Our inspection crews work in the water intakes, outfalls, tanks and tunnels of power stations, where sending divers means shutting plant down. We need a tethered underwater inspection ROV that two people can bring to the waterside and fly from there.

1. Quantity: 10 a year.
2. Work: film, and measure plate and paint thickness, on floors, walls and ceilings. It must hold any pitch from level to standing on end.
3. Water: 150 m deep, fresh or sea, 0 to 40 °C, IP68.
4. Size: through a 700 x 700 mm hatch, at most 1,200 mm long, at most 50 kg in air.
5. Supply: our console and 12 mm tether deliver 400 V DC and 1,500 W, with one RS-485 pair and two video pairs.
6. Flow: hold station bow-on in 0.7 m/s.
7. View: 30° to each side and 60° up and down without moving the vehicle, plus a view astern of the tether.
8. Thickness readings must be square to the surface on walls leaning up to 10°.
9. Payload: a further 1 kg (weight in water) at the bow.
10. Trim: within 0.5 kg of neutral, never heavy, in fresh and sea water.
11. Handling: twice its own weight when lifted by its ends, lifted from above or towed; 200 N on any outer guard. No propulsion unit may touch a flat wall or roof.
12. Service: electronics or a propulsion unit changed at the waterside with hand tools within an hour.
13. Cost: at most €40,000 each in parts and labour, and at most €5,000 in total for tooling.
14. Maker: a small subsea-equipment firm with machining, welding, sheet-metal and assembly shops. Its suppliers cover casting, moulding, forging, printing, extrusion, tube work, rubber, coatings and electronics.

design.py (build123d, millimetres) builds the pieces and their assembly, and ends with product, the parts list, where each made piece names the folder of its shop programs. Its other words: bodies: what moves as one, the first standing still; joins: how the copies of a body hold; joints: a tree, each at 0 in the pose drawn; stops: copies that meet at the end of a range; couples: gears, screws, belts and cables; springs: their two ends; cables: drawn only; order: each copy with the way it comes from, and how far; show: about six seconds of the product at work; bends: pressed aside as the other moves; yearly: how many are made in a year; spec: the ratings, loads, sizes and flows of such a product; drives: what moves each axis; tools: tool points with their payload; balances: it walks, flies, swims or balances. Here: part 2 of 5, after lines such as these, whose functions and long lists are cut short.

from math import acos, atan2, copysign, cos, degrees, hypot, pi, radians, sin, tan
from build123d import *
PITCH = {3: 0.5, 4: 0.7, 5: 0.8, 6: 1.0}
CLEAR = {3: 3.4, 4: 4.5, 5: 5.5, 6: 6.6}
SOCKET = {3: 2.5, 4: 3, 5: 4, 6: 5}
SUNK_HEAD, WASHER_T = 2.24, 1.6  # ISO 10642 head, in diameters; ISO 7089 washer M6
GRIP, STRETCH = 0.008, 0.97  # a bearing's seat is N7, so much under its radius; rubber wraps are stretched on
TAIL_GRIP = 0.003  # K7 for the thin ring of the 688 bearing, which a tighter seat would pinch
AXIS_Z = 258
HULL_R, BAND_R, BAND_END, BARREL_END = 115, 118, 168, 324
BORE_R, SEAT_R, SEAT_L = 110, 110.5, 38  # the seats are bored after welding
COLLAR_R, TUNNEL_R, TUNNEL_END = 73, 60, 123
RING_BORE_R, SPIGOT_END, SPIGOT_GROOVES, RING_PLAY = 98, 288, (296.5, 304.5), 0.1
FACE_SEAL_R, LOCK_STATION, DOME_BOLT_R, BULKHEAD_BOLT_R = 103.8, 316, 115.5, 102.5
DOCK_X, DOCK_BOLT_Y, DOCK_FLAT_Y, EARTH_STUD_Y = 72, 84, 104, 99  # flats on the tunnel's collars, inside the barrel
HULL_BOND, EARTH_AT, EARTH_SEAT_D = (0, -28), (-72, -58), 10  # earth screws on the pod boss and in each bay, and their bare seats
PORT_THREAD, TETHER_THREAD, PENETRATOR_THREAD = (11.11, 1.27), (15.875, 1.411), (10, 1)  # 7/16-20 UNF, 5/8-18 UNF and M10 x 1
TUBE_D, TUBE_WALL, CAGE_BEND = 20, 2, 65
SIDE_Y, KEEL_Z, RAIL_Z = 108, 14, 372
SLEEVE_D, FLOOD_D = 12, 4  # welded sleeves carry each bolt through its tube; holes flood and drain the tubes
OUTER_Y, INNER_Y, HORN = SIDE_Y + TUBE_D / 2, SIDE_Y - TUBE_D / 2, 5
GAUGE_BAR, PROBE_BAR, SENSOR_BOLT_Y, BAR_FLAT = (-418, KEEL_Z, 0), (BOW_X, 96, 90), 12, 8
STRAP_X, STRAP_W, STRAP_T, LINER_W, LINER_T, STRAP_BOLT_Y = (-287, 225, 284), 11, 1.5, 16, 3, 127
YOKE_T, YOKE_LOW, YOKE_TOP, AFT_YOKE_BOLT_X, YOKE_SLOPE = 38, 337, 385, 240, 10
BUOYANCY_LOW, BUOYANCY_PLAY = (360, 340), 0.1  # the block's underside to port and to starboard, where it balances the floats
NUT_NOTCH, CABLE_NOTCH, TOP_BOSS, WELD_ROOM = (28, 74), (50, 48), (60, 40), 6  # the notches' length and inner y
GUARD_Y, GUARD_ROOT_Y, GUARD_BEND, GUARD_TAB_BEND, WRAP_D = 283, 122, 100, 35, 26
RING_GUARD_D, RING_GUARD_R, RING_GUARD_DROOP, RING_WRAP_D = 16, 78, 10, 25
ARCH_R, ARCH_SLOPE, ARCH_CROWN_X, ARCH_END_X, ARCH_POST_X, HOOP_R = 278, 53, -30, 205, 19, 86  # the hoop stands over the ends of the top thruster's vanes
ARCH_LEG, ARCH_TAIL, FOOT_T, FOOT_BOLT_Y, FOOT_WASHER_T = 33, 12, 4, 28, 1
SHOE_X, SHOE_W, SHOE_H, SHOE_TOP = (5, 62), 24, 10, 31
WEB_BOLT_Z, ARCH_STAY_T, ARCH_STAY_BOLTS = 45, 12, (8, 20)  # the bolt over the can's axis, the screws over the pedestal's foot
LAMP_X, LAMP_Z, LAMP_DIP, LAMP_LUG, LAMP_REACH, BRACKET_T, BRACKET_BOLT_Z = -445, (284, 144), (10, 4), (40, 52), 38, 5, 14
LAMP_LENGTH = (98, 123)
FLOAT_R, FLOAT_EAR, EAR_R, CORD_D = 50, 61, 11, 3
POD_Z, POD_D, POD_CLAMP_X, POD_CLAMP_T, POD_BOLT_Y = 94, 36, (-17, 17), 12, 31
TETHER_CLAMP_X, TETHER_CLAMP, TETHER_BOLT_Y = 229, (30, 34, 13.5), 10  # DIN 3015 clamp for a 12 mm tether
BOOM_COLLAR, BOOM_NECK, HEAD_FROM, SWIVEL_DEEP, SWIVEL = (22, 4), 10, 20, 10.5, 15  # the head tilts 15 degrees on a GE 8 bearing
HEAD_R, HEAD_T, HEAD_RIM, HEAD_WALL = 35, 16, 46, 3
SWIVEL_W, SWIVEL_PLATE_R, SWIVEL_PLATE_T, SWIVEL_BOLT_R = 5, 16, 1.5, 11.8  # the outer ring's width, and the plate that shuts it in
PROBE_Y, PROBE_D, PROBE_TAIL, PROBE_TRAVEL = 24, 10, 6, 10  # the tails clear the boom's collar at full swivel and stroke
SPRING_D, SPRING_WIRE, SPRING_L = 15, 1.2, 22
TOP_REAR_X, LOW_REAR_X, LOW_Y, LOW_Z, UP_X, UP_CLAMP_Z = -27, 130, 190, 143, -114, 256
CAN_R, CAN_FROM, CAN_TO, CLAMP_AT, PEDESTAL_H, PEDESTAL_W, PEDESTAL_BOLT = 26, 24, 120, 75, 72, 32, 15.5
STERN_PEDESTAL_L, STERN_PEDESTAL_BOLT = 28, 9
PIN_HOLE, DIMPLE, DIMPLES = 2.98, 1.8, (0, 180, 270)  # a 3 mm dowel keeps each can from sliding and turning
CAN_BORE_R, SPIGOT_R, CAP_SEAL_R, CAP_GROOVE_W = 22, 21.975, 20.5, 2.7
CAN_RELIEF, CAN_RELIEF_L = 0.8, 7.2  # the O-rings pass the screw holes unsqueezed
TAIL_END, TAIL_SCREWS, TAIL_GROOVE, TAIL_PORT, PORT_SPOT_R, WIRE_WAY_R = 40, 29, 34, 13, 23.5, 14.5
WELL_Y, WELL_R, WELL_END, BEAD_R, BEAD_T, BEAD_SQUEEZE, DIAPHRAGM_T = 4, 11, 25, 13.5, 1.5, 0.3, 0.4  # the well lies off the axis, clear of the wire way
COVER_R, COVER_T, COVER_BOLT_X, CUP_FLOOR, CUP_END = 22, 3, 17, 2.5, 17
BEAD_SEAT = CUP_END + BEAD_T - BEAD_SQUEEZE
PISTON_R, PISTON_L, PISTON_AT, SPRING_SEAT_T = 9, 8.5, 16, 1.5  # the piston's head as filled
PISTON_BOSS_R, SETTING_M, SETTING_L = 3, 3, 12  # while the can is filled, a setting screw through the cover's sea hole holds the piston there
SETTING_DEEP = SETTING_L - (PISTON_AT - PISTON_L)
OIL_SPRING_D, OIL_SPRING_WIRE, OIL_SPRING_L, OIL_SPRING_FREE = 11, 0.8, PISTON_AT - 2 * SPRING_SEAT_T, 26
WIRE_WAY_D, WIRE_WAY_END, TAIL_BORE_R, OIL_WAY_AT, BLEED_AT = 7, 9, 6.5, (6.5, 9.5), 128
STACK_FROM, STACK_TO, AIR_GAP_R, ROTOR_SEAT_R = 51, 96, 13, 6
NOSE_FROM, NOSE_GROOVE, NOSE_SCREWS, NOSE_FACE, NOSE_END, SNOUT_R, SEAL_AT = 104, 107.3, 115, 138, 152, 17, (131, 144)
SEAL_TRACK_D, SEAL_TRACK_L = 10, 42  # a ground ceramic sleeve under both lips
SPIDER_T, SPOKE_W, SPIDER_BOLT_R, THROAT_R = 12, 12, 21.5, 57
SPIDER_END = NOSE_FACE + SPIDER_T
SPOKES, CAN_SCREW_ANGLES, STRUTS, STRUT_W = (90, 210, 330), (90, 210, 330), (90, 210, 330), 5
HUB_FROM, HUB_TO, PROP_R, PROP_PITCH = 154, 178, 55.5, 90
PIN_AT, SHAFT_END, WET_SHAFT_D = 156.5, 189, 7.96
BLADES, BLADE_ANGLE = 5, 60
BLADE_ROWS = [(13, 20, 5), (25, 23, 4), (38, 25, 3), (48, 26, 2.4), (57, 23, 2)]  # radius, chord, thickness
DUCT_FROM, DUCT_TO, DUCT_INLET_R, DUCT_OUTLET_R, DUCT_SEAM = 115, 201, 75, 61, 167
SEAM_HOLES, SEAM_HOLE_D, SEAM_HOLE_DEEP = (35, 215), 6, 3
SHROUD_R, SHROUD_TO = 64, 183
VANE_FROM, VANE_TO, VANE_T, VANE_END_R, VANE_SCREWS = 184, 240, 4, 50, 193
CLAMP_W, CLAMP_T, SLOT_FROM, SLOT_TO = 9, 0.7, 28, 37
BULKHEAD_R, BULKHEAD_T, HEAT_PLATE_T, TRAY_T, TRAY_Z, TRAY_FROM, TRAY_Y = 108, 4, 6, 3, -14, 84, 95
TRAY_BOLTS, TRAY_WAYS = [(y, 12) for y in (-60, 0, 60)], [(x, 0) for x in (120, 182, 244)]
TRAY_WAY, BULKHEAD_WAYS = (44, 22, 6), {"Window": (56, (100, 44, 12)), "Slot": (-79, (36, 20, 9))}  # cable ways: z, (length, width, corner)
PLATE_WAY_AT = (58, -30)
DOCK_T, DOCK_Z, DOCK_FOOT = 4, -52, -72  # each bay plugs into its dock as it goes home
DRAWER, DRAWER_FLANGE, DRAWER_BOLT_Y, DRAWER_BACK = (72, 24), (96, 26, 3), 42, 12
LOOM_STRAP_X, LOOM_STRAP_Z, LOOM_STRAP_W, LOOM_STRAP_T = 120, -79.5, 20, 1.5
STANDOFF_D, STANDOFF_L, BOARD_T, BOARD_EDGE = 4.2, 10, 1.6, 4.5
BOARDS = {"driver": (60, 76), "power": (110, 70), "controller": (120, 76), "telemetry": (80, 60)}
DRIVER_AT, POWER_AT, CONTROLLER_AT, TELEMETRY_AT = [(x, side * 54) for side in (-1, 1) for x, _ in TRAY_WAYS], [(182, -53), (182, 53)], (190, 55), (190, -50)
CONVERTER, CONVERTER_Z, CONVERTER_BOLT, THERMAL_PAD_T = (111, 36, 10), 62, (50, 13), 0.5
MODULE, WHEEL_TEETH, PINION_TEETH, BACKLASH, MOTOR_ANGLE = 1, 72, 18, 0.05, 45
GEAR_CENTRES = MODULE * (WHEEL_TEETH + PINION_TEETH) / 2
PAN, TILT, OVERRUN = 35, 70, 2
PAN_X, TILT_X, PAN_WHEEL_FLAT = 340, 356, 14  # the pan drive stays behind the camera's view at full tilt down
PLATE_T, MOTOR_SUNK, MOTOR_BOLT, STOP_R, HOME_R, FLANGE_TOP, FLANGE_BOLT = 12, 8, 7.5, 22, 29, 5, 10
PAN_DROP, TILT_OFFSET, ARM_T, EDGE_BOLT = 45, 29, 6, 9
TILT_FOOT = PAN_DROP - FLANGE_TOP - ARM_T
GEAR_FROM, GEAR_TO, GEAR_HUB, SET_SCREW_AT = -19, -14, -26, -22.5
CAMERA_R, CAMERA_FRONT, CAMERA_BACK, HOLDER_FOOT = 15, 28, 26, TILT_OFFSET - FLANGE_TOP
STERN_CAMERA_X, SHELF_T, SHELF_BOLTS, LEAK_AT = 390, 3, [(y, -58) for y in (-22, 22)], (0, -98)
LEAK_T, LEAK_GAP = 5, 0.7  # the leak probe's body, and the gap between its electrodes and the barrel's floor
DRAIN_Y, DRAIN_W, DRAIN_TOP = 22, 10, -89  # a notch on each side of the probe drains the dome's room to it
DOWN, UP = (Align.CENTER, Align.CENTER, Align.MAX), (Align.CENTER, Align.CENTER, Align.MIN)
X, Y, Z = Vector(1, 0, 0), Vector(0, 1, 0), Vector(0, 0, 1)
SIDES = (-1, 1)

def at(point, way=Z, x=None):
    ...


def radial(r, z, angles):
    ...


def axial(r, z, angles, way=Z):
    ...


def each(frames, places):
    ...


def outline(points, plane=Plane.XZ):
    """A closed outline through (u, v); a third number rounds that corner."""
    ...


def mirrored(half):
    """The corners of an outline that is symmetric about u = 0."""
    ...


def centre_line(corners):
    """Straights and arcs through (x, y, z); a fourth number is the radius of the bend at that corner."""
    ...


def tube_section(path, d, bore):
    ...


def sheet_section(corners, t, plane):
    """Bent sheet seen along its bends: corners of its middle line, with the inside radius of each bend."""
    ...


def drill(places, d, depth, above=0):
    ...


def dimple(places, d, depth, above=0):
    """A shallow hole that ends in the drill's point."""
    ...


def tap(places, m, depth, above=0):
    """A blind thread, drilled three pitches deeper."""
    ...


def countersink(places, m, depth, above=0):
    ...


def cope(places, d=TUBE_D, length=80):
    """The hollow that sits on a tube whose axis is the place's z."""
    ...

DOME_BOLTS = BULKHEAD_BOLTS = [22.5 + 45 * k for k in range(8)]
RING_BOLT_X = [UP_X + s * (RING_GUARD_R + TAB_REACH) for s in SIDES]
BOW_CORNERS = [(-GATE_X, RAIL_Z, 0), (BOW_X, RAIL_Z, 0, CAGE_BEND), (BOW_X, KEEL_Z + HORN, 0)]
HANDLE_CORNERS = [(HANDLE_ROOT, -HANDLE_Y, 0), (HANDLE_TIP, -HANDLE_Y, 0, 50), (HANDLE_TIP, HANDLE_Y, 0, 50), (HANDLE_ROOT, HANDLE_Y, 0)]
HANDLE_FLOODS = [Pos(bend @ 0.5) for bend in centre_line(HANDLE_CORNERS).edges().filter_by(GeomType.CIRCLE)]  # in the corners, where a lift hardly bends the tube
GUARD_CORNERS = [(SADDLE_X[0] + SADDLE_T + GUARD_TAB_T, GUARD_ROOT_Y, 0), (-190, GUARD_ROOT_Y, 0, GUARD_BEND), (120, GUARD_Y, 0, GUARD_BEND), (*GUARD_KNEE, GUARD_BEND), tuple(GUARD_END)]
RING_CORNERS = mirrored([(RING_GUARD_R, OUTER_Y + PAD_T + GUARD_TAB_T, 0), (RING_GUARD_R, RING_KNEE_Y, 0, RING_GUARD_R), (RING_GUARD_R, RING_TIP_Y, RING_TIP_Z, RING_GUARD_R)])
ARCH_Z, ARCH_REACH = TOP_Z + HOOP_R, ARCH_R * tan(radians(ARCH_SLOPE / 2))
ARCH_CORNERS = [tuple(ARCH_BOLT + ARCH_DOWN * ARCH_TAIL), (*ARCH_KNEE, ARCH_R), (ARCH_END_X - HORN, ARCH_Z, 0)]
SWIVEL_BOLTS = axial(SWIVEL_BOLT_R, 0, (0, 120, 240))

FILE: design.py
def make_probe_head():
    """From its back. The rim seats on the plate and squares the probes to it; the bore's edge meets the boom's neck at the end of the swivel.

    The swivel's ring goes in from the front, up to a shoulder, so the head can't leave the boom."""
    shoulder, seat, recess = SWIVEL_DEEP - SWIVEL_W / 2, SWIVEL_DEEP + SWIVEL_W / 2, SWIVEL_PLATE_R + 0.5
    with BuildPart() as head:
        revolve(outline([(7.97, 0), (HEAD_R, 0, 2), (HEAD_R, HEAD_RIM, 1), (HEAD_R - HEAD_WALL, HEAD_RIM, 1), (HEAD_R - HEAD_WALL, HEAD_T), (recess, HEAD_T), (recess, seat),
                         (8.3, seat), (7.97, seat - 0.5), (7.97, shoulder), (7, shoulder), (7, shoulder - 2.5), (7.97, shoulder - 2.5)]), Axis.Z)
        cope([Pos(0, s * PROBE_Y) for s in SIDES], PROBE_D)
        cope([Pos(s * PROBE_Y, 0) for s in SIDES], 12)  # let the water out
        cope(SWIVEL_BOLTS, 3)
    return head.part


def make_swivel_plate():
    """Shuts the swivel's ring in, and takes the push on the head."""
    with BuildPart() as plate:
        Cylinder(SWIVEL_PLATE_R, SWIVEL_PLATE_T, align=UP)
        cope([Pos(0, 0)], 14)
        cope(SWIVEL_BOLTS, CLEAR[3])
    return plate.part


def make_probe_spring():
    with BuildPart() as spring:
        Cylinder(SPRING_D / 2, SPRING_L, align=UP)
        cope([Pos(0, 0)], SPRING_D - 2 * SPRING_WIRE)
    return spring.part


# Thrusters
def duct_radius(z):
    return DUCT_INLET_R + (DUCT_OUTLET_R - DUCT_INLET_R) * (z - DUCT_FROM) / (DUCT_TO - DUCT_FROM)


SPIDER_MID, CAP_STEP_R = NOSE_FACE + SPIDER_T / 2, SPIGOT_R + CAN_RELIEF
CAN_SCREWS = [p for z in (TAIL_SCREWS, NOSE_SCREWS) for p in radial(CAN_R - 0.3, z, CAN_SCREW_ANGLES)]
DUCT_SCREWS = radial(duct_radius(SPIDER_MID) - 0.9, SPIDER_MID, SPOKES)
SHROUD_SCREWS = radial(SHROUD_R - 0.2, SPIDER_MID, SPOKES)
VANE_BOLTS = radial(duct_radius(VANE_SCREWS) - 0.9, VANE_SCREWS, (0, 180))
VANE_INSERTS = radial(THROAT_R - 0.5, VANE_SCREWS, (0, 180))
PENETRATOR = at((0, -PORT_SPOT_R, TAIL_PORT), -Y, X)
COVER_SCREWS = [at((s * COVER_BOLT_X, WELL_Y, 0), -Z) for s in SIDES]
WELL, WELL_MOUTH = Pos(0, WELL_Y), at((0, WELL_Y, 0), -Z)
FILL_SCREW, BLEED_SCREW = at((0, -WIRE_WAY_R, COVER_T), -Z), at((0, -PORT_SPOT_R, BLEED_AT), -Y, X)


def seal_groove(z):
    return [(SPIGOT_R, z), (CAP_SEAL_R, z), (CAP_SEAL_R, z + CAP_GROOVE_W), (SPIGOT_R, z + CAP_GROOVE_W)]


def can_mouth(z, way):
    r = CAN_BORE_R + CAN_RELIEF
    return [(CAN_R, z), (r + 0.4, z), (r, z + way), (r, z + way * CAN_RELIEF_L), (CAN_BORE_R, z + way * (CAN_RELIEF_L + 2))]


def cap_step(z, way):
    """Fills the can's relief, under the screws."""
    return [(CAN_R, z), (CAP_STEP_R, z), (CAP_STEP_R, z + way * CAN_RELIEF_L), (SPIGOT_R, z + way * (CAN_RELIEF_L + 1))]


def make_motor_can():
    with BuildPart() as can:
        revolve(outline([*reversed(can_mouth(CAN_FROM, 1)), *can_mouth(CAN_TO, -1)]), Axis.Z)
        countersink(CAN_SCREWS, 3, 5, above=0.4)
        dimple(radial(CAN_R, CLAMP_AT, DIMPLES), 3.2, DIMPLE, above=0.1)
    return can.part


def make_tail_cap():
    seat = TAIL_END - 5.2  # 688 bearing, with the shaft's end play
    with BuildPart() as cap:
        revolve(outline([(TAIL_BORE_R, COVER_T), (COVER_R + 0.3, COVER_T), (COVER_R + 0.3, 0), (CAN_R, 0, 3), *cap_step(CAN_FROM, 1), *seal_groove(TAIL_GROOVE), (SPIGOT_R, TAIL_END - 1),
                         (SPIGOT_R - 0.5, TAIL_END), (8.3, TAIL_END), (8 - TAIL_GRIP, TAIL_END - 0.3), (8 - TAIL_GRIP, seat), (TAIL_BORE_R, seat)]), Axis.Z)
        drill([WELL_MOUTH], 2 * BEAD_R, BEAD_SEAT)
        drill([WELL_MOUTH], 2 * WELL_R, WELL_END)
        drill([Pos(*OIL_WAY_AT, TAIL_END)], 3.3, TAIL_END - WELL_END)  # oil and air pass the bearing
        tap(radial(CAP_STEP_R, TAIL_SCREWS, CAN_SCREW_ANGLES), 3, 8, above=0.1)
        tap([p * Pos(0, 0, -COVER_T) for p in COVER_SCREWS], 3, 8)
        drill([Pos(0, -WIRE_WAY_R, TAIL_END)], WIRE_WAY_D, TAIL_END - WIRE_WAY_END)
        drill([FILL_SCREW], 4, WIRE_WAY_END - COVER_T)
        drill([PENETRATOR], 20, 0, above=3)  # a flat seat for the penetrator's O-ring
        drill([PENETRATOR], PENETRATOR_THREAD[0], 7.5)
        drill([PENETRATOR], 9, 10.5)
    return cap.part


def make_diaphragm_cover():
    """. Its cup clamps the diaphragm's bead and is the cylinder that it rolls in; it seats the spring and lets the sea in behind the piston."""
    with BuildPart() as cover:
        Cylinder(COVER_R, COVER_T, align=UP)
        with Locations(WELL):
            Cylinder(BEAD_R - 0.1, CUP_END, align=UP)
        mouth = [WELL * Pos(0, 0, CUP_END)]
        drill(mouth, 2 * WELL_R, CUP_END - CUP_FLOOR)
        drill(mouth, OIL_SPRING_D + 1, CUP_END - SPRING_SEAT_T)
        drill(mouth, FLOOD_D, CUP_END)
        drill([Pos(0, -WIRE_WAY_R, COVER_T)], 8.5, COVER_T)  # round the fill screw's head
        countersink(COVER_SCREWS, 3, COVER_T)
    return cover.part


def make_compensator_piston():
    """. From its head; the skirt carries the diaphragm's inner wall and stops on the cover, and the boss inside the spring takes the setting screw."""
    pocket = (OIL_SPRING_D + 1) / 2
    with BuildPart() as piston:
        revolve(outline([(0, 0), (PISTON_R, 0, 1), (PISTON_R, -PISTON_L), (pocket, -PISTON_L), (pocket, -SPRING_SEAT_T),
                         (PISTON_BOSS_R, -SPRING_SEAT_T), (PISTON_BOSS_R, -PISTON_L), (0, -PISTON_L)]), Axis.Z)
        tap([at((0, 0, -PISTON_L), -Z)], SETTING_M, SETTING_DEEP)
    return piston.part


def make_compensator_spring():
    with BuildPart() as spring:
        Cylinder(OIL_SPRING_D / 2, OIL_SPRING_L, align=UP)
        cope([Pos(0, 0)], OIL_SPRING_D - 2 * OIL_SPRING_WIRE)
    return spring.part


def make_nose_cap():
    with BuildPart() as cap:
        revolve(outline([(SPIGOT_R - 1.4, STACK_TO), (SPIGOT_R - 0.3, STACK_TO), (SPIGOT_R, STACK_TO + 1), *seal_groove(NOSE_GROOVE), *reversed(cap_step(CAN_TO, -1)), (CAN_R, NOSE_FACE),
                         (SNOUT_R - 0.02, NOSE_FACE), (SNOUT_R - 0.02, NOSE_END - 1), (SNOUT_R - 1, NOSE_END), (11.4, NOSE_END), (11, NOSE_END - 1), (11, SEAL_AT[0]),
                         (9, SEAL_AT[0]), (9, NOSE_FROM + 7), (11 - GRIP, NOSE_FROM + 7), (11 - GRIP, NOSE_FROM + 0.3), (11.3, NOSE_FROM), (SPIGOT_R - 1.4, NOSE_FROM)]), Axis.Z)
        tap(radial(CAP_STEP_R, NOSE_SCREWS, CAN_SCREW_ANGLES), 3, 8, above=0.1)
        tap(axial(SPIDER_BOLT_R, NOSE_FACE, SPOKES), 3, 9)
        drill([BLEED_SCREW], 9, 0, above=3)  # a flat seat for the bleed screw, just under the inner seal
        drill([BLEED_SCREW], 4, 8)
        drill([BLEED_SCREW], 4 - PITCH[4], PORT_SPOT_R)
    return cap.part


def make_seal_spacer():
    """Keeps a room between the two lip seals, which is packed full of grease as they go in."""
    with BuildPart() as spacer:
        Cylinder(10.9, SEAL_AT[1] - SEAL_AT[0] - 7, align=UP)
        cope([Pos(0, 0)], 18)
    return spacer.part


def make_propeller_shaft():
    rear, seat, collar = TAIL_END - 5, ROTOR_SEAT_R - 0.015, STACK_TO + 2
    with BuildPart() as shaft:
        revolve(outline([(0, rear), (3.6, rear), (4, rear + 0.4), (4, TAIL_END), (5.2, TAIL_END), (5.2, TAIL_END + 4), (seat, TAIL_END + 6), (seat, collar), (7.5, collar), (7.5, collar + 3),
                         (5.8, collar + 3), (5.8, NOSE_FROM), (4, NOSE_FROM), (4, NOSE_FROM + 8), (WET_SHAFT_D / 2, NOSE_FROM + 9), (WET_SHAFT_D / 2, HUB_TO - 2), (3, HUB_TO - 0.5),
                         (3, SHAFT_END - 0.6), (2.4, SHAFT_END), (0, SHAFT_END)]), Axis.Z)
        cope([at((0, 0, PIN_AT), X)], 3)
    return shaft.part


SPIDER_R = TUNNEL_R - 0.05


def spider_wheel(spokes, width):
    """The motor comes off it by three screws."""
    with BuildPart() as spider:
        revolve(outline([(SNOUT_R + 0.5, NOSE_FACE), (SPIDER_R, NOSE_FACE), (SPIDER_R, SPIDER_END - 0.8), (SPIDER_R - 0.4, SPIDER_END), (SNOUT_R, SPIDER_END), (SNOUT_R, NOSE_FACE + 0.5)]), Axis.Z)
        with BuildSketch(Plane.XY.offset(NOSE_FACE)) as windows:
            Circle(THROAT_R)
            Circle(CAN_R, mode=Mode.SUBTRACT)
            with PolarLocations(0, len(spokes), spokes[0]):
                Rectangle(TUNNEL_R, width, align=(Align.MIN, Align.CENTER), mode=Mode.SUBTRACT)
            fillet(windows.vertices(), 4.5)
        extrude(amount=SPIDER_T, mode=Mode.SUBTRACT)
        drill(axial(SPIDER_BOLT_R, SPIDER_END, SPOKES), CLEAR[3], SPIDER_T)
    return spider.part


def make_tunnel_spider():
    """Bonded with epoxy against the tunnel's shoulder, once the hull is welded and anodised."""
    return spider_wheel(STRUTS, STRUT_W)


def make_spider():
    """Its spokes are tapped for a duct."""
    with BuildPart() as spider:
        add(spider_wheel(SPOKES, SPOKE_W))
        tap(radial(SPIDER_R, SPIDER_MID, SPOKES), 4, 13.5, above=0.1)
    return spider.part


def propeller(hand):
    """Five blades of constant pitch; hand 1 is right-handed."""
    middle = (HUB_FROM + HUB_TO) / 2
    with BuildPart() as blade:
        for r, chord, thick in BLADE_ROWS:
            with BuildSketch(Plane((r, 0, middle), Y, X)):
                SlotOverall(chord, thick, rotation=hand * degrees(atan2(PROP_PITCH, 2 * pi * r)))
        loft()
        Cylinder(PROP_R, 2 * HUB_TO, align=UP, mode=Mode.INTERSECT)
    with BuildPart() as screw:
        revolve(outline([(0, HUB_FROM), (SNOUT_R + 2, HUB_FROM), (SNOUT_R + 2, HUB_TO, 3), (0, HUB_TO)]), Axis.Z)
        with PolarLocations(0, BLADES, BLADE_ANGLE):
            add(blade.part)
        drill([Pos(0, 0, HUB_TO)], 8.2, HUB_TO - HUB_FROM)
        with Locations((0, 0, HUB_FROM)):
            Box(21, 3.2, PIN_AT + 1.5 - HUB_FROM, align=UP, mode=Mode.SUBTRACT)
    return screw.part


def make_right_propeller():
    return propeller(1)


def make_left_propeller():
    return propeller(-1)


def duct_bore(end):
    return [(THROAT_R, end), (THROAT_R, SPIDER_END), (TUNNEL_R + 0.1, SPIDER_END)]


def make_duct():
    seam = [(duct_radius(DUCT_SEAM - 0.5), DUCT_SEAM - 0.5), (duct_radius(DUCT_SEAM) - 0.8, DUCT_SEAM - 0.5), (duct_radius(DUCT_SEAM) - 0.8, DUCT_SEAM + 0.5), (duct_radius(DUCT_SEAM + 0.5), DUCT_SEAM + 0.5)]
    with BuildPart() as duct:
        revolve(outline([(DUCT_INLET_R - 4, DUCT_FROM, 2), (DUCT_INLET_R, DUCT_FROM, 2), *seam, (DUCT_OUTLET_R, DUCT_TO, 1.5), *duct_bore(DUCT_TO), (TUNNEL_R + 0.1, NOSE_FACE - 9, 20)]), Axis.Z)
        countersink(DUCT_SCREWS, 4, 12, above=1.9)
        countersink(VANE_BOLTS, 4, 6, above=1.9)
        dimple(radial(duct_radius(DUCT_SEAM), DUCT_SEAM, SEAM_HOLES), SEAM_HOLE_D, SEAM_HOLE_DEEP, above=1)
    return duct.part


def make_upright_duct():
    with BuildPart() as duct:
        revolve(outline([(SHROUD_R, DUCT_FROM, 1.5), (SHROUD_R, SHROUD_TO, 1.5), (THROAT_R + 4, SHROUD_TO), (THROAT_R, SHROUD_TO - 6, 6), *duct_bore(0)[1:], (TUNNEL_R + 0.1, DUCT_FROM, 1.5)]), Axis.Z)
        countersink(SHROUD_SCREWS, 4, 5, above=0.3)
    return duct.part


def make_stator_vanes():
    r = THROAT_R - 0.15
    with BuildPart() as vanes:
        blade = mirrored([(12, VANE_SCREWS + 2), (16, VANE_FROM), (THROAT_R, VANE_FROM), (THROAT_R, DUCT_TO), (VANE_END_R, VANE_TO, 4)])
        for plane in (Plane.XZ, Plane.YZ):
            extrude(outline(blade, plane), VANE_T / 2, both=True)
        with Locations(*radial(THROAT_R, VANE_SCREWS, (0, 180))):
            Cylinder(5, 19, align=DOWN)
        Cylinder(r, VANE_TO + 1, align=UP, mode=Mode.INTERSECT)
        drill(VANE_INSERTS, 5, 13, above=0.6)
    return vanes.part


def cradle_post(half):
    """Stands on z = 0; the can lies along x in its cradle, and the band clamp passes through the slot."""
    with BuildPart() as pedestal:
        extrude(outline(mirrored([*half, (half[-1][0], PEDESTAL_H - 21.5)])), PEDESTAL_W / 2, both=True)
        with BuildSketch(Plane.XZ):
            with Locations((0, (SLOT_FROM + SLOT_TO) / 2)):
                SlotOverall(18, SLOT_TO - SLOT_FROM)
        extrude(amount=PEDESTAL_W, both=True, mode=Mode.SUBTRACT)
        cope([at((0, 0, PEDESTAL_H), X)], 2 * CAN_R)
        drill([Pos(0, 0, PEDESTAL_H)], PIN_HOLE, PEDESTAL_H - SLOT_TO + 1)
    return pedestal.part


PEDESTAL_SEATS = [Pos(s * PEDESTAL_BOLT, 0, 36) for s in SIDES]
STERN_PEDESTAL_FEET = [at((0, s * STERN_PEDESTAL_BOLT, 0), -Z) for s in SIDES]


def make_pedestal():
    with BuildPart() as pedestal:
        add(cradle_post([(27, 0), (27, 4), (23, 8, 8), (23, 39, 8), (27, 45)]))
        drill(PEDESTAL_SEATS, CLEAR[5], PEDESTAL_H)
        drill(PEDESTAL_SEATS, 9.5, 0, above=20)
    return pedestal.part


def make_top_pedestal():
    with BuildPart() as pedestal:
        add(make_pedestal())
        tap([at((0, PEDESTAL_W / 2, z), Y) for z in ARCH_STAY_BOLTS], 6, 15)  # for the arch's stay
    return pedestal.part


def make_stern_pedestal():
    with BuildPart() as pedestal:
        add(cradle_post([(STERN_PEDESTAL_L / 2, 0)]))
        tap(STERN_PEDESTAL_FEET, 5, 12)
    return pedestal.part


# Trays and boards
def board_holes(kind):
    return [(i * (BOARDS[kind][0] / 2 - BOARD_EDGE), j * (BOARDS[kind][1] / 2 - BOARD_EDGE)) for i in SIDES for j in SIDES]


def on_tray(x, y, turn=0):
    return Pos(x, y, TRAY_Z + STANDOFF_L) * Rot(0, 0, turn)


BOARD_PLACES = {"driver": [on_tray(x, y, 0 if y > 0 else 180) for x, y in DRIVER_AT], "power": [at((*p, TRAY_Z + TRAY_T - STANDOFF_L), -Z, -X) for p in POWER_AT],
                "controller": [on_tray(*CONTROLLER_AT)], "telemetry": [on_tray(*TELEMETRY_AT)]}
BAY_BOARDS = (("controller", "telemetry"), ("driver", "power"))
BOARD_FEET = {kind: each(places, [Pos(h) for h in board_holes(kind)]) for kind, places in BOARD_PLACES.items()}
CONVERTER_BOLTS = [(i * CONVERTER_BOLT[0], j * CONVERTER_BOLT[1]) for i in SIDES for j in SIDES]
PAN_BOLTS = [(s * EDGE_BOLT, -PAN_DROP - PLATE_T / 2) for s in SIDES]
BULKHEAD_FROM = SPIGOT_END - BULKHEAD_T
PLATE_FROM = (BULKHEAD_FROM, SPIGOT_END - HEAT_PLATE_T)


def board(kind):
    with BuildPart() as laminate:
        with BuildSketch():
            RectangleRounded(*BOARDS[kind], 2)
            with Locations(*board_holes(kind)):
                Circle(1.6, mode=Mode.SUBTRACT)
        extrude(amount=BOARD_T)
    return laminate.part


def make_driver_board():
    return board("driver")


def make_power_board():
    return board("power")


def make_controller_board():
    return board("controller")


def make_telemetry_board():
    return board("telemetry")


def drain_notches():
    with BuildSketch() as notches:
        for s in SIDES:
            SlotCenterPoint((s * DRAIN_Y, -BULKHEAD_R), (s * DRAIN_Y, DRAIN_TOP - DRAIN_W / 2), DRAIN_W)
    return notches.sketch


def make_bulkhead():
    with BuildPart() as plate:
        with BuildSketch():
            Circle(BULKHEAD_R)
            for z, way in BULKHEAD_WAYS.values():
                with Locations((0, z)):
                    RectangleRounded(*way, mode=Mode.SUBTRACT)
        extrude(amount=BULKHEAD_T)
        extrude(drain_notches(), BULKHEAD_T, dir=Z, mode=Mode.SUBTRACT)
        cope(axial(BULKHEAD_BOLT_R, 0, BULKHEAD_BOLTS), CLEAR[4])
        cope([Pos(p) for p in TRAY_BOLTS + [EARTH_AT]], 4)
        cope([Pos(p) for p in PAN_BOLTS], CLEAR[3])
        cope([Pos(LEAK_AT)], 3)
    return plate.part


def make_heat_plate():
    """The aft bay's bulkhead. Both converters lie on it close to its rim, which is bedded in thermal paste on the sea-cooled end ring: about 0.6 K/W from each case."""
    with BuildPart() as plate:
        with BuildSketch():
            Circle(BULKHEAD_R)
            with Locations(PLATE_WAY_AT):
                RectangleRounded(*BULKHEAD_WAYS["Slot"][1], mode=Mode.SUBTRACT)
        extrude(amount=HEAT_PLATE_T)
        extrude(drain_notches(), HEAT_PLATE_T, dir=Z, mode=Mode.SUBTRACT)
        cope(axial(BULKHEAD_BOLT_R, 0, BULKHEAD_BOLTS), CLEAR[4])
        cope([Pos(p) for p in TRAY_BOLTS + SHELF_BOLTS + [EARTH_AT]], 4)
        cope([Pos(x, y + s * CONVERTER_Z) for s in SIDES for x, y in CONVERTER_BOLTS] + [Pos(LEAK_AT)], 3)
    return plate.part


def drawer_opening(place):
    """The cut-out and the two threads of one half of a drawer connector."""
    with BuildPart() as opening:
        with BuildSketch(Plane(place)):
            RectangleRounded(DRAWER[0] + 1, DRAWER[1] + 1, 2)
            with Locations(*[(s * DRAWER_BOLT_Y, 0) for s in SIDES]):
                Circle(1.5)
        extrude(amount=DOCK_T, both=True)
    return opening.part


def make_dock_plate():
    """Hangs on the tunnel's collars and carries one end of the hull's fixed loom."""
    with BuildPart() as plate:
        extrude(outline(mirrored([(60, DOCK_FOOT, 8), (DOCK_BOLT_Y + 8, -26, 12), (DOCK_BOLT_Y + 8, 11, 4), (DOCK_BOLT_Y - 14, 11, 4), (52, -28, 12)]), Plane.XY), DOCK_T)
        add(drawer_opening(Pos(0, DOCK_Z)), mode=Mode.SUBTRACT)
        cope([Pos(s * DOCK_BOLT_Y, 0) for s in SIDES], CLEAR[4])
    return plate.part


def tray(bay):
    """Carries the boards; its inner end is bent down for the bay's plug."""
    x, z, tongue = PLATE_FROM[bay] - TRAY_T / 2, TRAY_Z + TRAY_T / 2, TRAY_FROM + TRAY_T / 2
    with BuildPart() as plate:
        extrude(sheet_section([(tongue, DOCK_FOOT), (tongue, z, 4), (x, z, 4), (x, 22)], TRAY_T, Plane.XZ), TRAY_Y, both=True)
        extrude(outline(mirrored([(56, DOCK_FOOT, 8), (TRAY_Y, TRAY_Z - 12, 8), (TRAY_Y, 30)]), Plane.YZ), SPIGOT_END, dir=X, mode=Mode.INTERSECT)
        add(drawer_opening(at((tongue, 0, DOCK_Z), X, Y)), mode=Mode.SUBTRACT)
        cope([at((x, y, h), X) for y, h in TRAY_BOLTS], CLEAR[4], 2 * TRAY_T)
        with BuildSketch():
            with Locations(*TRAY_WAYS):
                RectangleRounded(*TRAY_WAY)
        extrude(amount=2 * TRAY_Z, mode=Mode.SUBTRACT)
        cope([p for kind in BAY_BOARDS[bay] for p in BOARD_FEET[kind]], STANDOFF_D)
    return plate.part


def make_fore_tray():
    return tray(0)


def make_aft_tray():
    return tray(1)


def make_stern_shelf():
    x, z = SPIGOT_END + SHELF_T / 2, -HOLDER_FOOT - SHELF_T / 2
    with BuildPart() as shelf:
        extrude(sheet_section([(STERN_CAMERA_X + 22, z), (x, z, 4), (x, -66)], SHELF_T, Plane.XZ), 32, both=True)
        cope([at((x, y, h), X) for y, h in SHELF_BOLTS], CLEAR[4], 2 * SHELF_T)
        cope([Pos(STERN_CAMERA_X, s * FLANGE_BOLT, z) for s in SIDES], CLEAR[3])
        cope([Pos(STERN_CAMERA_X, 0, z)], 6.5)  # the camera's lead
    return shelf.part


# Camera gimbal; both axes share their shaft, bearings, gears and motor. z is the axis, 0 the plate's face toward the load.
MOTOR = Rot(0, 0, MOTOR_ANGLE) * Pos(GEAR_CENTRES, 0)
PINION = MOTOR * Rot(0, 0, 180 / PINION_TEETH)
MOTOR_SCREWS = [MOTOR * at((0, s * MOTOR_BOLT, -PLATE_T), -Z) for s in SIDES]
FLANGE_SCREWS = [at((0, s * FLANGE_BOLT, 0.5), -Z) for s in SIDES]
SHAFT_FLAT, MOTOR_FLAT, GIMBAL_SEAT = 4.5, 1.5, 19 - 2 * GRIP


def axis_plate(corners, side, swing, edge):
    """side: the way along y to the stop slot, the home switch and the edge that is bolted down."""
    swing += OVERRUN
    with BuildPart() as plate:
        extrude(outline(corners, Plane.XY), -PLATE_T)
        drill([Pos(0, 0)], 16.5, PLATE_T)
        drill([Pos(0, 0)], GIMBAL_SEAT, 10)  # two 6800 bearings, pressed in with retaining compound
        drill([MOTOR], 22.2, MOTOR_SUNK)
        drill([MOTOR], 7, PLATE_T)
        countersink(MOTOR_SCREWS, 3, PLATE_T - MOTOR_SUNK)
        drill([Pos(0, side * HOME_R)], 5, PLATE_T)
        with BuildSketch(Plane.XY.offset(-PLATE_T)):
            SlotArc(CenterArc((0, 0), STOP_R, side * 90 - swing, 2 * swing, mode=Mode.PRIVATE), 3.6)
        extrude(amount=4, mode=Mode.SUBTRACT)
        tap([at((s * EDGE_BOLT, side * edge, -PLATE_T / 2), Y * side) for s in SIDES], 3, 7)
    return plate.part


def make_pan_plate():
    edge = PAN_X - SPIGOT_END
    return axis_plate([(-20, -18, 12), (18, -18, 12), (47, 20, 8), (47, edge), (-20, edge)], 1, PAN, edge)


def make_tilt_plate():
    return axis_plate([(-16, -TILT_FOOT), (16, -TILT_FOOT), (28, -18, 8), (47, 24, 12), (47, 47, 14), (22, 47, 12), (-28, 10, 12), (-28, -18, 8)], -1, TILT, TILT_FOOT)


def make_axis_shaft():
    with BuildPart() as shaft:
        revolve(outline([(3.25, GEAR_HUB), (4.6, GEAR_HUB), (4.99, GEAR_HUB + 0.4), (4.99, -11), (5, -10.5), (5, 0), (6.3, 0), (6.3, 0.5), (15, 0.5), (15, FLANGE_TOP),
                         (4.99, FLANGE_TOP), (4.99, FLANGE_TOP + 1.7), (4.7, FLANGE_TOP + 2), (3.25, FLANGE_TOP + 2)]), Axis.Z)
        countersink(FLANGE_SCREWS, 3, FLANGE_TOP)
        with Locations((SHAFT_FLAT, 0, GEAR_HUB)):
            Box(2, 10, 6, align=(Align.MIN, Align.CENTER, Align.MIN), mode=Mode.SUBTRACT)
    return shaft.part


def gear_section(teeth, z):
    """Involute teeth of 20 degrees, with the first on the x axis."""
    pitch, pressure = MODULE * teeth / 2, radians(20)
    base, root, tip = pitch * cos(pressure), pitch - 1.25 * MODULE, pitch + MODULE
    involute = lambda r: tan(acos(min(base / r, 1))) - acos(min(base / r, 1))
    half = lambda r: (pi * MODULE / 2 - BACKLASH) / (2 * pitch) + involute(pitch) - involute(r)
    point = lambda r, a: Vector(r * cos(a), r * sin(a), z)
    start, edges = max(base, root), []
    for k in range(teeth):
        a, step = 2 * pi * k / teeth, 2 * pi / teeth
        for s in SIDES:
            edges.append(Edge.make_three_point_arc(*[point(r, a + s * half(r)) for r in (start, (start + tip) / 2, tip)]))
            if start > root:
                edges.append(Edge.make_line(point(root, a + s * half(root)), point(start, a + s * half(root))))
        edges.append(Edge.make_three_point_arc(*[point(tip, a + s * half(tip)) for s in (-1, 0, 1)]))
        edges.append(Edge.make_three_point_arc(point(root, a + half(root)), point(root, a + step / 2), point(root, a + step - half(root))))
    return Face(Wire(edges))


def make_gear_wheel():
    with BuildPart() as wheel:
        extrude(gear_section(WHEEL_TEETH, GEAR_FROM), GEAR_TO - GEAR_FROM, dir=Z)
        revolve(outline([(0, GEAR_HUB), (10, GEAR_HUB), (10, GEAR_TO - 1), (6.3, GEAR_TO - 1), (6.3, -10), (0, -10)]), Axis.Z)
        cope([Pos(0, 0)], 10)
        drill([at((10, 0, SET_SCREW_AT), X)], 3, 7, above=0.1)
        drill([Pos(0, -STOP_R, GEAR_TO)], PIN_HOLE, GEAR_TO - GEAR_FROM)
        drill([Pos(0, -HOME_R, GEAR_TO)], 4.1, 2)
    return wheel.part


def make_pan_wheel():
    """The same wheel, cut away on the side that never meshes, which lies under the lens."""
    with BuildPart() as wheel:
        add(make_gear_wheel())
        split(bisect_by=Plane.XZ.offset(-PAN_WHEEL_FLAT))
    return wheel.part


def make_gear_pinion():
    with BuildPart() as pinion:
        extrude(gear_section(PINION_TEETH, GEAR_FROM - 0.5), GEAR_TO - GEAR_FROM + 1, dir=Z)
        with Locations((0, 0, GEAR_HUB)):
            Cylinder(6.5, GEAR_TO - GEAR_HUB, align=UP)
        cope([Pos(0, 0)], 4)
        drill([at((6.5, 0, SET_SCREW_AT), X)], 3, 6, above=0.1)
    return pinion.part


TILT_AHEAD = TILT_X - PAN_X
ARM_SCREWS = [at((TILT_AHEAD + s * EDGE_BOLT, -TILT_OFFSET - PLATE_T / 2, 0), -Z) for s in SIDES]

def make_pan_arm():
    with BuildPart() as arm:
        extrude(outline([(-16, 16, 12), (16, 16, 12), (16, -18, 8), (TILT_AHEAD + 16, 2 - TILT_OFFSET, 2), (TILT_AHEAD + 16, -TILT_OFFSET - PLATE_T, 2),
                         (TILT_AHEAD - 16, -TILT_OFFSET - PLATE_T, 2), (-16, -16, 12)], Plane.XY), ARM_T)
        cope([Pos(0, 0)], 10)
        cope([Pos(s * FLANGE_BOLT, 0) for s in SIDES], 3)
        countersink(ARM_SCREWS, 3, ARM_T)
    return arm.part


def make_camera_holder():
    """The camera looks along z; the face at y = -HOLDER_FOOT sits on the tilt shaft's flange or on the stern shelf."""
    with BuildPart() as holder:
        extrude(outline(mirrored([(19, -HOLDER_FOOT, 2), (19, 20, 12)]), Plane.XY), 12, both=True)
        cope([Pos(0, 0)], 2 * CAMERA_R)
        drill([at((0, -HOLDER_FOOT, 0), -Y)], 10, 12)
        tap([at((s * FLANGE_BOLT, -HOLDER_FOOT, 0), -Y) for s in SIDES], 3, 7)
        drill([at((0, 20, 0), Y)], 3, 7)
    return holder.part


# Bought parts
def screw(d, length, head, top):
    with BuildPart() as bolt:
        revolve(outline([(0, -length), (0.38 * d, -length), (d / 2, 0.12 * d - length), *head, (0, top)]), Axis.Z)
        with BuildSketch(Plane.XY.offset(top)):
            RegularPolygon(SOCKET[d] / 2 * (1 if top > 0.9 * d else 0.8 if top else 0.6), 6, major_radius=False)
        extrude(amount=-0.4 * d, mode=Mode.SUBTRACT)
    return bolt.part


def make_cap_screw(d, length):
    r = {3: 2.75, 4: 3.5, 5: 4.25, 6: 5}[d]
    return screw(d, length, [(d / 2, 0), (r, 0), (r, 0.9 * d), (0.9 * r, d)], d)


def make_button_screw(d, length):
    r, h = {3: 2.85, 4: 3.8, 5: 4.75, 6: 5.25}[d], 0.55 * d
    return screw(d, length, [(d / 2, 0), (r, 0), (r, 0.15 * h), (0.9 * r, 0.42 * h), (0.5 * r, h)], h)


def make_sunk_screw(d, length):
    r = SUNK_HEAD * d / 2
    return screw(d, length, [(d / 2, d / 2 - r), (r, 0)], 0)


def make_set_screw(d, length):
    return screw(d, length, [(d / 2, 0)], 0)


def make_lock_nut():
    with BuildPart() as nut:
        with BuildSketch():
            RegularPolygon(5, 6, major_radius=False)
        extrude(amount=5.2)
        with Locations((0, 0, 5.2)):
            Cone(4.7, 4, 1.8, align=UP)
        cope([Pos(0, 0)], 6)
    return nut.part


def make_ring(bore, d, length):
    """Washers, bearing rings, standoffs and springs."""
    with BuildPart() as ring:
        Cylinder(d / 2, length, align=UP)
        Cylinder(bore / 2, length, align=UP, mode=Mode.SUBTRACT)
    return ring.part


def make_insert():
    with BuildPart() as insert:
        Cylinder(2.5, 8, align=DOWN)
        cope([Pos(0, 0)], 4)
    return insert.part


def make_pin(d, length, edge=0.3):
    with BuildPart() as pin:
        Cylinder(d / 2, length, align=UP)
        chamfer(pin.edges().filter_by(GeomType.CIRCLE), edge)
    return pin.part


def make_o_ring(bore, cord):
    with BuildPart() as ring:
        Torus((bore + cord) / 2, cord / 2)
    return ring.part


def make_shaft_seal():
    """10 x 22 x 7; the sprung lip opens toward +z."""
    with BuildPart() as seal:
        revolve(outline([(10.5, 0), (11, 0.7), (11, 6.3), (10.5, 7), (9.6, 7), (9.3, 6.6), (9.3, 2), (7.1, 2), (6.8, 3), (7.8, 4.6), (7.5, 6.2), (7.1, 6.7), (6.6, 6.7), (4.95, 5), (6.4, 2), (6.5, 0)]), Axis.Z)
    return seal.part


def make_shaft_sleeve():
    """Its taper leads the lips on, clear of the shaft's thread and cross hole."""
    r = SEAL_TRACK_D / 2
    with BuildPart() as track:
        revolve(outline([(4, 0), (r, 0), (r, SEAL_TRACK_L - 1.5), (r - 0.6, SEAL_TRACK_L), (4, SEAL_TRACK_L)]), Axis.Z)
    return track.part


def make_diaphragm():
    """A top hat as filled: from its bead down the cover's cup, round the fold, and up over the piston."""
    t, bead, gap = DIAPHRAGM_T, CUP_END - BEAD_SQUEEZE / 2, (WELL_R - PISTON_R) / 2
    fold = CUP_END - (WELL_END - t - PISTON_AT) / 2  # it rolls half as far as the piston moves
    with BuildPart() as hat:
        revolve(outline([(WELL_R - t, fold), (WELL_R, fold), (WELL_R, bead), (BEAD_R - 0.5, bead), (BEAD_R - 0.5, bead + BEAD_T), (WELL_R - t, bead + BEAD_T)]), Axis.Z)
        with BuildSketch(Plane.XZ):
            with Locations((PISTON_R + gap, fold)):
                Circle(gap)
                Circle(gap - t, mode=Mode.SUBTRACT)
                Rectangle(4 * gap, 2 * gap, align=(Align.CENTER, Align.MIN), mode=Mode.SUBTRACT)
        revolve(axis=Axis.Z)
        revolve(outline([(PISTON_R, fold), (PISTON_R + t, fold), (PISTON_R + t, PISTON_AT + t, 1 + t), (0, PISTON_AT + t), (0, PISTON_AT), (PISTON_R, PISTON_AT, 1)]), Axis.Z)
    return hat.part


def make_motor_stator():
    with BuildPart() as stator:
        revolve(outline([(AIR_GAP_R, STACK_FROM), (14.3, STACK_FROM), (14.3, STACK_FROM - 5, 2), (19.5, STACK_FROM - 5, 2), (19.5, STACK_FROM), (SPIGOT_R, STACK_FROM),
                         (SPIGOT_R, STACK_TO), (19.5, STACK_TO), (19.5, STACK_TO + 5, 2), (14.3, STACK_TO + 5, 2), (14.3, STACK_TO), (AIR_GAP_R, STACK_TO)]), Axis.Z)
        with Locations(*axial(AIR_GAP_R, STACK_FROM, range(0, 360, 30))):
            Box(2.2, 1.2, STACK_TO - STACK_FROM, align=UP, mode=Mode.SUBTRACT)  # slot mouths
    return stator.part


def make_motor_rotor():
    with BuildPart() as rotor:
        with Locations((0, 0, STACK_FROM - 2)):
            Cylinder(AIR_GAP_R - 0.5, STACK_TO - STACK_FROM + 4, align=UP)
        drill([Pos(0, 0, STACK_TO + 2)], 2 * ROTOR_SEAT_R, STACK_TO)
        with Locations(*axial(AIR_GAP_R - 0.5, STACK_FROM - 2, range(0, 360, 45))):
            Box(4, 0.6, STACK_TO - STACK_FROM + 4, align=UP, mode=Mode.SUBTRACT)  # between the magnets
    return rotor.part


def fitting(thread, depth, flats, height, body):
    """A threaded stub below z = 0, a hexagon, and a round body above it."""
    with BuildPart() as part:
        revolve(outline([(0, -depth), (thread / 2, -depth), (thread / 2, height), *body, (0, body[-1][1])]), Axis.Z)
        with BuildSketch():
            RegularPolygon(flats / 2, 6, major_radius=False)
        extrude(amount=height)
    return part.part


PLUG_SEAT, PLUG_END, PENETRATOR_END, STUB = 20, 52, 24, 11
TETHER_PLUG_END, POD_FRONT, WHIP_BEND = 60, -43, 38


def make_penetrator():
    return fitting(10, 6.5, 16, 6, [(7.5, 6), (7.5, 15), (6.5, 16), (5, PENETRATOR_END)])


def make_bulkhead_connector():
    return fitting(PORT_THREAD[0], STUB, 16, 7, [(7.5, 7), (7.5, PLUG_SEAT)])


def make_tether_connector():
    return fitting(TETHER_THREAD[0], STUB, 22, 8, [(10, 8), (10, PLUG_SEAT)])


def make_tether_plug():
    """Straight, so that it mates however the connector's pins have come to stand."""
    with BuildPart() as plug:
        revolve(outline([(10, 9), (13, 9), (13, 28), (10, 30), (10, 48), (6.5, TETHER_PLUG_END), (0, TETHER_PLUG_END), (0, PLUG_SEAT), (10, PLUG_SEAT)]), Axis.Z)
    return plug.part


def make_depth_sensor():
    return fitting(PORT_THREAD[0], STUB, 16, 7, [(7, 7), (7, 16), (6, 17)])


def make_tether_clamp():
    """One half."""
    with BuildPart() as half:
        Box(*TETHER_CLAMP, align=UP)
        cope([at((0, 0, 0), X)], 11.5)
        cope([Pos(0, s * TETHER_BOLT_Y) for s in SIDES], CLEAR[6])
    return half.part


def make_vacuum_plug():
    return fitting(PORT_THREAD[0], STUB, 16, 7, [(6, 7), (6, 14), (5, 15)])


def make_cable_plug():
    with BuildPart() as plug:
        revolve(outline([(7.5, 9), (10, 9), (10, 27), (7.5, 29), (7.5, 42), (5, PLUG_END), (0, PLUG_END), (0, PLUG_SEAT), (7.5, PLUG_SEAT)]), Axis.Z)
    return plug.part


def make_eye_bolt():
    with BuildPart() as eye:
        revolve(outline([(0, -9), (3, -9), (3, 0), (8, 0), (8, 2.5), (2, 5.5), (0, 5.5)]), Axis.Z)
        with Locations(at((0, 0, 12), X)):
            Torus(7.5, 2.5)
    return eye.part


def band_loop(corners, r):
    """The inside of a band that is drawn round a can of radius r and over pairs of corners (x, y)."""
    with BuildSketch() as loop:
        Circle(r)
        for x, y in corners:
            a = atan2(y, x) - acos(r / hypot(x, y)) * (1 if y > 0 else -1)
            Polygon(*mirrored([(r * cos(a), r * sin(a)), (x, y)]), align=None)
    return loop.sketch


SLOT_CORNER, WORM_R = (PEDESTAL_W / 2, SLOT_TO - PEDESTAL_H), 3.5
WORM, TOP_WORM = [Rot(0, 0, a) * at((CAN_R + CLAMP_T + WORM_R + 0.2, 0, 0), -Y, X) for a in (180, 165)]


def band_clamp(corners, worm):
    """The band, with the rolled housing of its worm."""
    inside = band_loop(corners, CAN_R)
    with BuildPart() as clamp:
        extrude(offset(inside, CLAMP_T, mode=Mode.PRIVATE), CLAMP_W / 2, both=True)
        with Locations(worm):
            Cylinder(WORM_R + CLAMP_T, 14)
        cope([worm], 2 * WORM_R, 14)
        extrude(inside, CLAMP_W, both=True, mode=Mode.SUBTRACT)
    return clamp.part


def make_band_clamp():
    return band_clamp([SLOT_CORNER], WORM)


def make_top_band_clamp():
    return band_clamp([SLOT_CORNER, (SHOE_W / 2, SHOE_TOP)], TOP_WORM)


def make_clamp_worm():
    with BuildPart() as worm:
        Cylinder(WORM_R, 16)
        with BuildSketch(Plane.XY.offset(8)):
            RegularPolygon(WORM_R, 6, major_radius=False)
        extrude(amount=5)
    return worm.part


def wrap(corners, bore, d, start, end, turns=0):
    """Solid spiral wrap on a guard, from and to so many mm off the tube's ends."""
    whole = centre_line(corners)
    path = whole.trim(start / whole.length, 1 - end / whole.length)
    with BuildPart() as sleeve:
        sweep(tube_section(path, d, bore * STRETCH), path)
        for k in range(turns):
            u = (k + 0.5) / turns
            with BuildSketch(Plane(path @ u, z_dir=path % u + Z * 0.4)):
                Circle(d * 0.7)
                Circle(d / 2 - 1.5, mode=Mode.SUBTRACT)
        if turns:
            extrude(amount=0.9, both=True, mode=Mode.SUBTRACT)
    return sleeve.part


def make_guard_wrap():
    return wrap(GUARD_CORNERS, TUBE_D, WRAP_D, 201, 16, turns=26)


def make_ring_wrap():
    return wrap(RING_CORNERS, RING_GUARD_D, RING_WRAP_D, 6, 6, turns=22)


def make_handle_wrap():
    with BuildPart() as sleeve:
        add(wrap(HANDLE_CORNERS, TUBE_D, WRAP_D - 2, 14, 14))
        cope(HANDLE_FLOODS, FLOOD_D + 2)
    return sleeve.part


def make_hoop_wrap():
    return wrap(BOW_CORNERS, TUBE_D, WRAP_D - 1, 88, 297, turns=6)


def make_arch_wrap():
    with BuildPart() as sleeve:
        add(wrap(ARCH_CORNERS, TUBE_D, WRAP_D, ARCH_TAIL + ARCH_LEG - 2, ARCH_END_X - HORN - (TOP_REAR_X + DUCT_FROM) + 1))  # stops short of the duct
        drill([at((ARCH_POST_X, ARCH_Z, 0), Y)], TUBE_D + 2, TUBE_D)
    return sleeve.part


def make_keel_plug():
    stem = TUBE_D / 2 - TUBE_WALL + 0.25
    with BuildPart() as plug:
        revolve(outline([(0, -6), (stem - 0.8, -6), (stem, -4.5), (stem, 0), (TUBE_D / 2, 0), (TUBE_D / 2, 8, 7), (0, 8)]), Axis.Z)
    return plug.part


def make_float():
    with BuildPart() as ball:
        Sphere(FLOAT_R, rotation=(90, 0, 0))
        with BuildSketch(Plane.XZ):
            Polygon(*mirrored([(26, 40), (EAR_R * 0.8, FLOAT_EAR + EAR_R * 0.6)]), align=None)
            with Locations((0, FLOAT_EAR)):
                Circle(EAR_R)
        extrude(amount=4, both=True)
        cope([at((0, 0, FLOAT_EAR), Y)], 8, 10)
    return ball.part


def lamp_body(k, profile):
    """z runs aft from the glass; the lug on +y is tapped M6, and the socket takes a cable plug."""
    end = LAMP_LENGTH[k]
    with BuildPart() as body:
        revolve(outline([*profile, (7.5, end), (7.5, end + PLUG_SEAT - 7), (0, end + PLUG_SEAT - 7)]), Axis.Z)
        with Locations(at((0, LAMP_REACH, LAMP_LUG[k]), Y)):
            Cylinder(9, 14, align=DOWN)
        drill([at((0, LAMP_REACH, LAMP_LUG[k]), Y)], 6, 11)
    return body.part


def bezel_seam(r, z):
    return [(r, z - 1), (r - 1.5, z - 1), (r - 1.5, z + 1), (r, z + 1)]


def make_flood_lamp():
    return lamp_body(0, [(0, 22), (34, 22, 2), *bezel_seam(34, 42), *bezel_seam(34, 54), (34, 66, 14), (21, 80), (21, LAMP_LENGTH[0], 3)])


def make_flood_lamp_glass():
    with BuildPart() as glass:
        revolve(outline([(0, 0), (31, 0, 21), (31, 22), (0, 22)]), Axis.Z)
    return glass.part


def make_spot_lamp():
    return lamp_body(1, [(0, 14), (17, 14), (19, 19), (35, 30, 6), *bezel_seam(35, 40), *bezel_seam(35, 62), (35, 74, 10), (21, 82), (21, LAMP_LENGTH[1], 4)])


def make_spot_lamp_glass():
    with BuildPart() as glass:
        revolve(outline([(0, 0), (12, 0, 9), (12, 14), (0, 14)]), Axis.Z)
    return glass.part


def make_tether_receptacle():
    with BuildPart() as pod:
        revolve(outline([(0, POD_FRONT), (POD_D / 2, POD_FRONT, 2), (POD_D / 2, 46), (23, 46), (23, 52), (17, 52), (17, 84, 2), (8, 84), (8, 92), (0, 92)]), Axis.Z)
    return pod.part


GAUGE_RISE = 34


def make_thickness_gauge():
    with BuildPart() as gauge:
        with Locations(at((0, 0, GAUGE_RISE), X)):
            Cylinder(26, 70)
        fillet(gauge.edges().filter_by(GeomType.CIRCLE), 8)
        Box(18, 40, 18, align=UP)
        drill([at((0, s * SENSOR_BOLT_Y, 0), -Z) for s in SIDES], 5, 11)
    return gauge.part


def make_probe():
    """z = 0 at the head's back; the shoulder meets the head at the end of the travel."""
    neck, head = HEAD_T + PROBE_TRAVEL, HEAD_T + SPRING_L
    with BuildPart() as probe:
        revolve(outline([(0, -PROBE_TAIL), (4.9, -PROBE_TAIL), (4.9, -1.05), (4, -1.05), (4, 0), (4.9, 0), (4.9, neck), (6, neck), (6, head), (SPRING_D / 2, head), (SPRING_D / 2, head + 12), (6, head + 16), (0, head + 16)]), Axis.Z)
    return probe.part


def make_swivel_inner():
    with BuildPart() as ring:
        Sphere(6.5)
        Box(14, 14, 8, mode=Mode.INTERSECT)
        cope([Pos(0, 0)], 8)
    return ring.part


def make_swivel_outer():
    with BuildPart() as ring:
        Cylinder(8, SWIVEL_W)
        Sphere(6.53, mode=Mode.SUBTRACT)
    return ring.part


def make_e_clip():
    with BuildPart() as clip:
        add(make_ring(8, 16, 1))
        Box(10, 6.5, 3, align=(Align.MIN, Align.CENTER, Align.CENTER), mode=Mode.SUBTRACT)
    return clip.part


def make_anode():
    with BuildPart() as anode:
        revolve(outline([(0, 0), (15, 0), (13, 14, 3), (0, 14)]), Axis.Z)
        drill([at((0, 0, 0), -Z)], 4, 10)
    return anode.part


def make_buoyancy_block():
    """About the hull's axis. It lies on the barrel, flush with the yokes, and both top rails hold it down in their grooves."""
    front, back = STRAP_X[0] + YOKE_T / 2 + BUOYANCY_PLAY, STRAP_X[1] - LINER_W / 2
    edge, top, (port, starboard) = SIDE_Y - HORN, YOKE_TOP - AXIS_Z, [z - AXIS_Z for z in BUOYANCY_LOW]
    notches = [(x, s, *NUT_NOTCH) for x in RING_BOLT_X for s in SIDES] + [(RING_BOLT_X[1] + (CABLE_NOTCH[0] - NUT_NOTCH[0]) / 2, -1, *CABLE_NOTCH)]
    with BuildPart() as block:
        extrude(outline([(-edge, port), (0, port), (0, starboard), (edge, starboard), (edge, top), (-edge, top)], Plane.YZ.offset(front)), back - front, dir=X)
        cope([at((0, 0, 0), X)], 2 * BAND_R, 2 * BARREL_END)
        cope([at((0, s * SIDE_Y, RAIL_Z - AXIS_Z), X) for s in SIDES], TUBE_D + 2 * BUOYANCY_PLAY, 2 * BARREL_END)
        with BuildSketch():
            with Locations((TOP_REAR_X + CLAMP_AT, 0)):
                RectangleRounded(*[size + 2 * WELD_ROOM for size in TOP_BOSS], 2 * WELD_ROOM)
            for x, s, length, inner in notches:
                with Locations((x, s * OUTER_Y)):
                    RectangleRounded(length, 2 * (OUTER_Y - inner), 6)
        extrude(amount=top, mode=Mode.SUBTRACT)
    return block.part


def make_slab(thickness):
    """A converter, or the thermal pad under it."""
    with BuildPart() as slab:
        Box(*CONVERTER[:2], thickness, align=UP)
        cope([Pos(p) for p in CONVERTER_BOLTS], CLEAR[3])
    return slab.part


def drawer_half(nose):
    """z = 0 on the flange's seat; the leads leave toward -z."""
    with BuildPart() as half:
        Box(*DRAWER_FLANGE, align=DOWN)
        with BuildSketch(Plane.XY.offset(-DRAWER_BACK)):
            RectangleRounded(*DRAWER, 2)
        extrude(amount=DRAWER_BACK + nose)
        cope([Pos(s * DRAWER_BOLT_Y, 0) for s in SIDES], CLEAR[3])
    return half.part


def make_dock_socket():
    with BuildPart() as socket:
        add(drawer_half(10))
        with BuildSketch(Plane.XY.offset(2)):
            RectangleRounded(DRAWER[0] - 4, DRAWER[1] - 4, 2)
        extrude(amount=8, mode=Mode.SUBTRACT)
    return socket.part


def make_dock_plug():
    with BuildPart() as plug:
        add(drawer_half(TRAY_T))
        with BuildSketch():
            RectangleRounded(DRAWER[0] - 4.4, DRAWER[1] - 4.4, 2)
        extrude(amount=TRAY_FROM + TRAY_T - DOCK_X - 3)
        chamfer(plug.edges().group_by(Axis.Z)[-1], 1.5)
    return plug.part


def make_loom_strap():
    """Two halves that lap over a service loop; the outer end of each is stuck to the barrel's wall."""
    with BuildPart() as strap:
        with BuildSketch():
            Circle(BORE_R)
            with Locations((0, LOOM_STRAP_Z)):
                Rectangle(2 * BORE_R, LOOM_STRAP_W, align=(Align.CENTER, Align.MIN), mode=Mode.INTERSECT)
        extrude(amount=LOOM_STRAP_W)
        with BuildSketch():
            Circle(BORE_R - LOOM_STRAP_T)
            with Locations((0, LOOM_STRAP_Z + LOOM_STRAP_T)):
                Rectangle(2 * BORE_R, BORE_R, align=(Align.CENTER, Align.MIN), mode=Mode.INTERSECT)
        extrude(amount=LOOM_STRAP_W, mode=Mode.SUBTRACT)
    return strap.part


def make_leak_probe():
    with BuildPart() as probe:
        Box(18, 10, LEAK_T, align=UP)
        with Locations(*[at((s * 4, 4, 2), Y) for s in SIDES]):
            Cylinder(0.75, BORE_R + LEAK_AT[1] - LEAK_GAP - 4, align=UP)
        cope([Pos(0, 0)], CLEAR[3])
    return probe.part


def make_edge_grommet(way, t):
    """A rubber channel round a cable way in sheet of thickness t."""
    length, width, corner = way
    with BuildPart() as grommet:
        with BuildSketch(Plane.XY.offset(-1)):
            RectangleRounded(length + 4, width + 4, corner + 2)
            RectangleRounded(length - 2, width - 2, corner - 1, mode=Mode.SUBTRACT)
        extrude(amount=t + 2)
        with BuildSketch():
            Rectangle(2 * length, 2 * width)
            RectangleRounded(*way, mode=Mode.SUBTRACT)
        extrude(amount=t, mode=Mode.SUBTRACT)
    return grommet.part


def make_cable_sleeve(foot, top):
    """Lines a bore of 6.5, with a lip over each end."""
    with BuildPart() as lining:
        revolve(outline([(2.6, foot - 1), (4.3, foot - 1), (4.3, foot), (3.25, foot), (3.25, top), (4.3, top), (4.3, top + 1), (2.6, top + 1)]), Axis.Z)
    return lining.part


LUG_T, LUG_END, LUG_D, LOCK_WASHER_T = 1.6, 14, 4.2, 0.8


def make_ring_terminal():
    with BuildPart() as lug:
        with BuildSketch():
            SlotCenterPoint((2, 0), (0, 0), 8)
            Circle(2.15, mode=Mode.SUBTRACT)
        extrude(amount=LUG_T)
        with Locations(at((LUG_END, 0, LUG_D / 2), X)):
            Cylinder(LUG_D / 2, 8.5, align=DOWN)
        drill([at((LUG_END, 0, LUG_D / 2), X)], 2.6, 7)
    return lug.part


def make_camera():
    with BuildPart() as camera:
        r = CAMERA_R - 0.05
        revolve(outline([(0, -CAMERA_BACK), (r, -CAMERA_BACK, 2), (r, 16), (12, 16), (12, CAMERA_FRONT), (10, CAMERA_FRONT), (9, CAMERA_FRONT - 3), (0, CAMERA_FRONT - 1)]), Axis.Z)
    return camera.part


MOTOR_BACK = 40 - MOTOR_SUNK
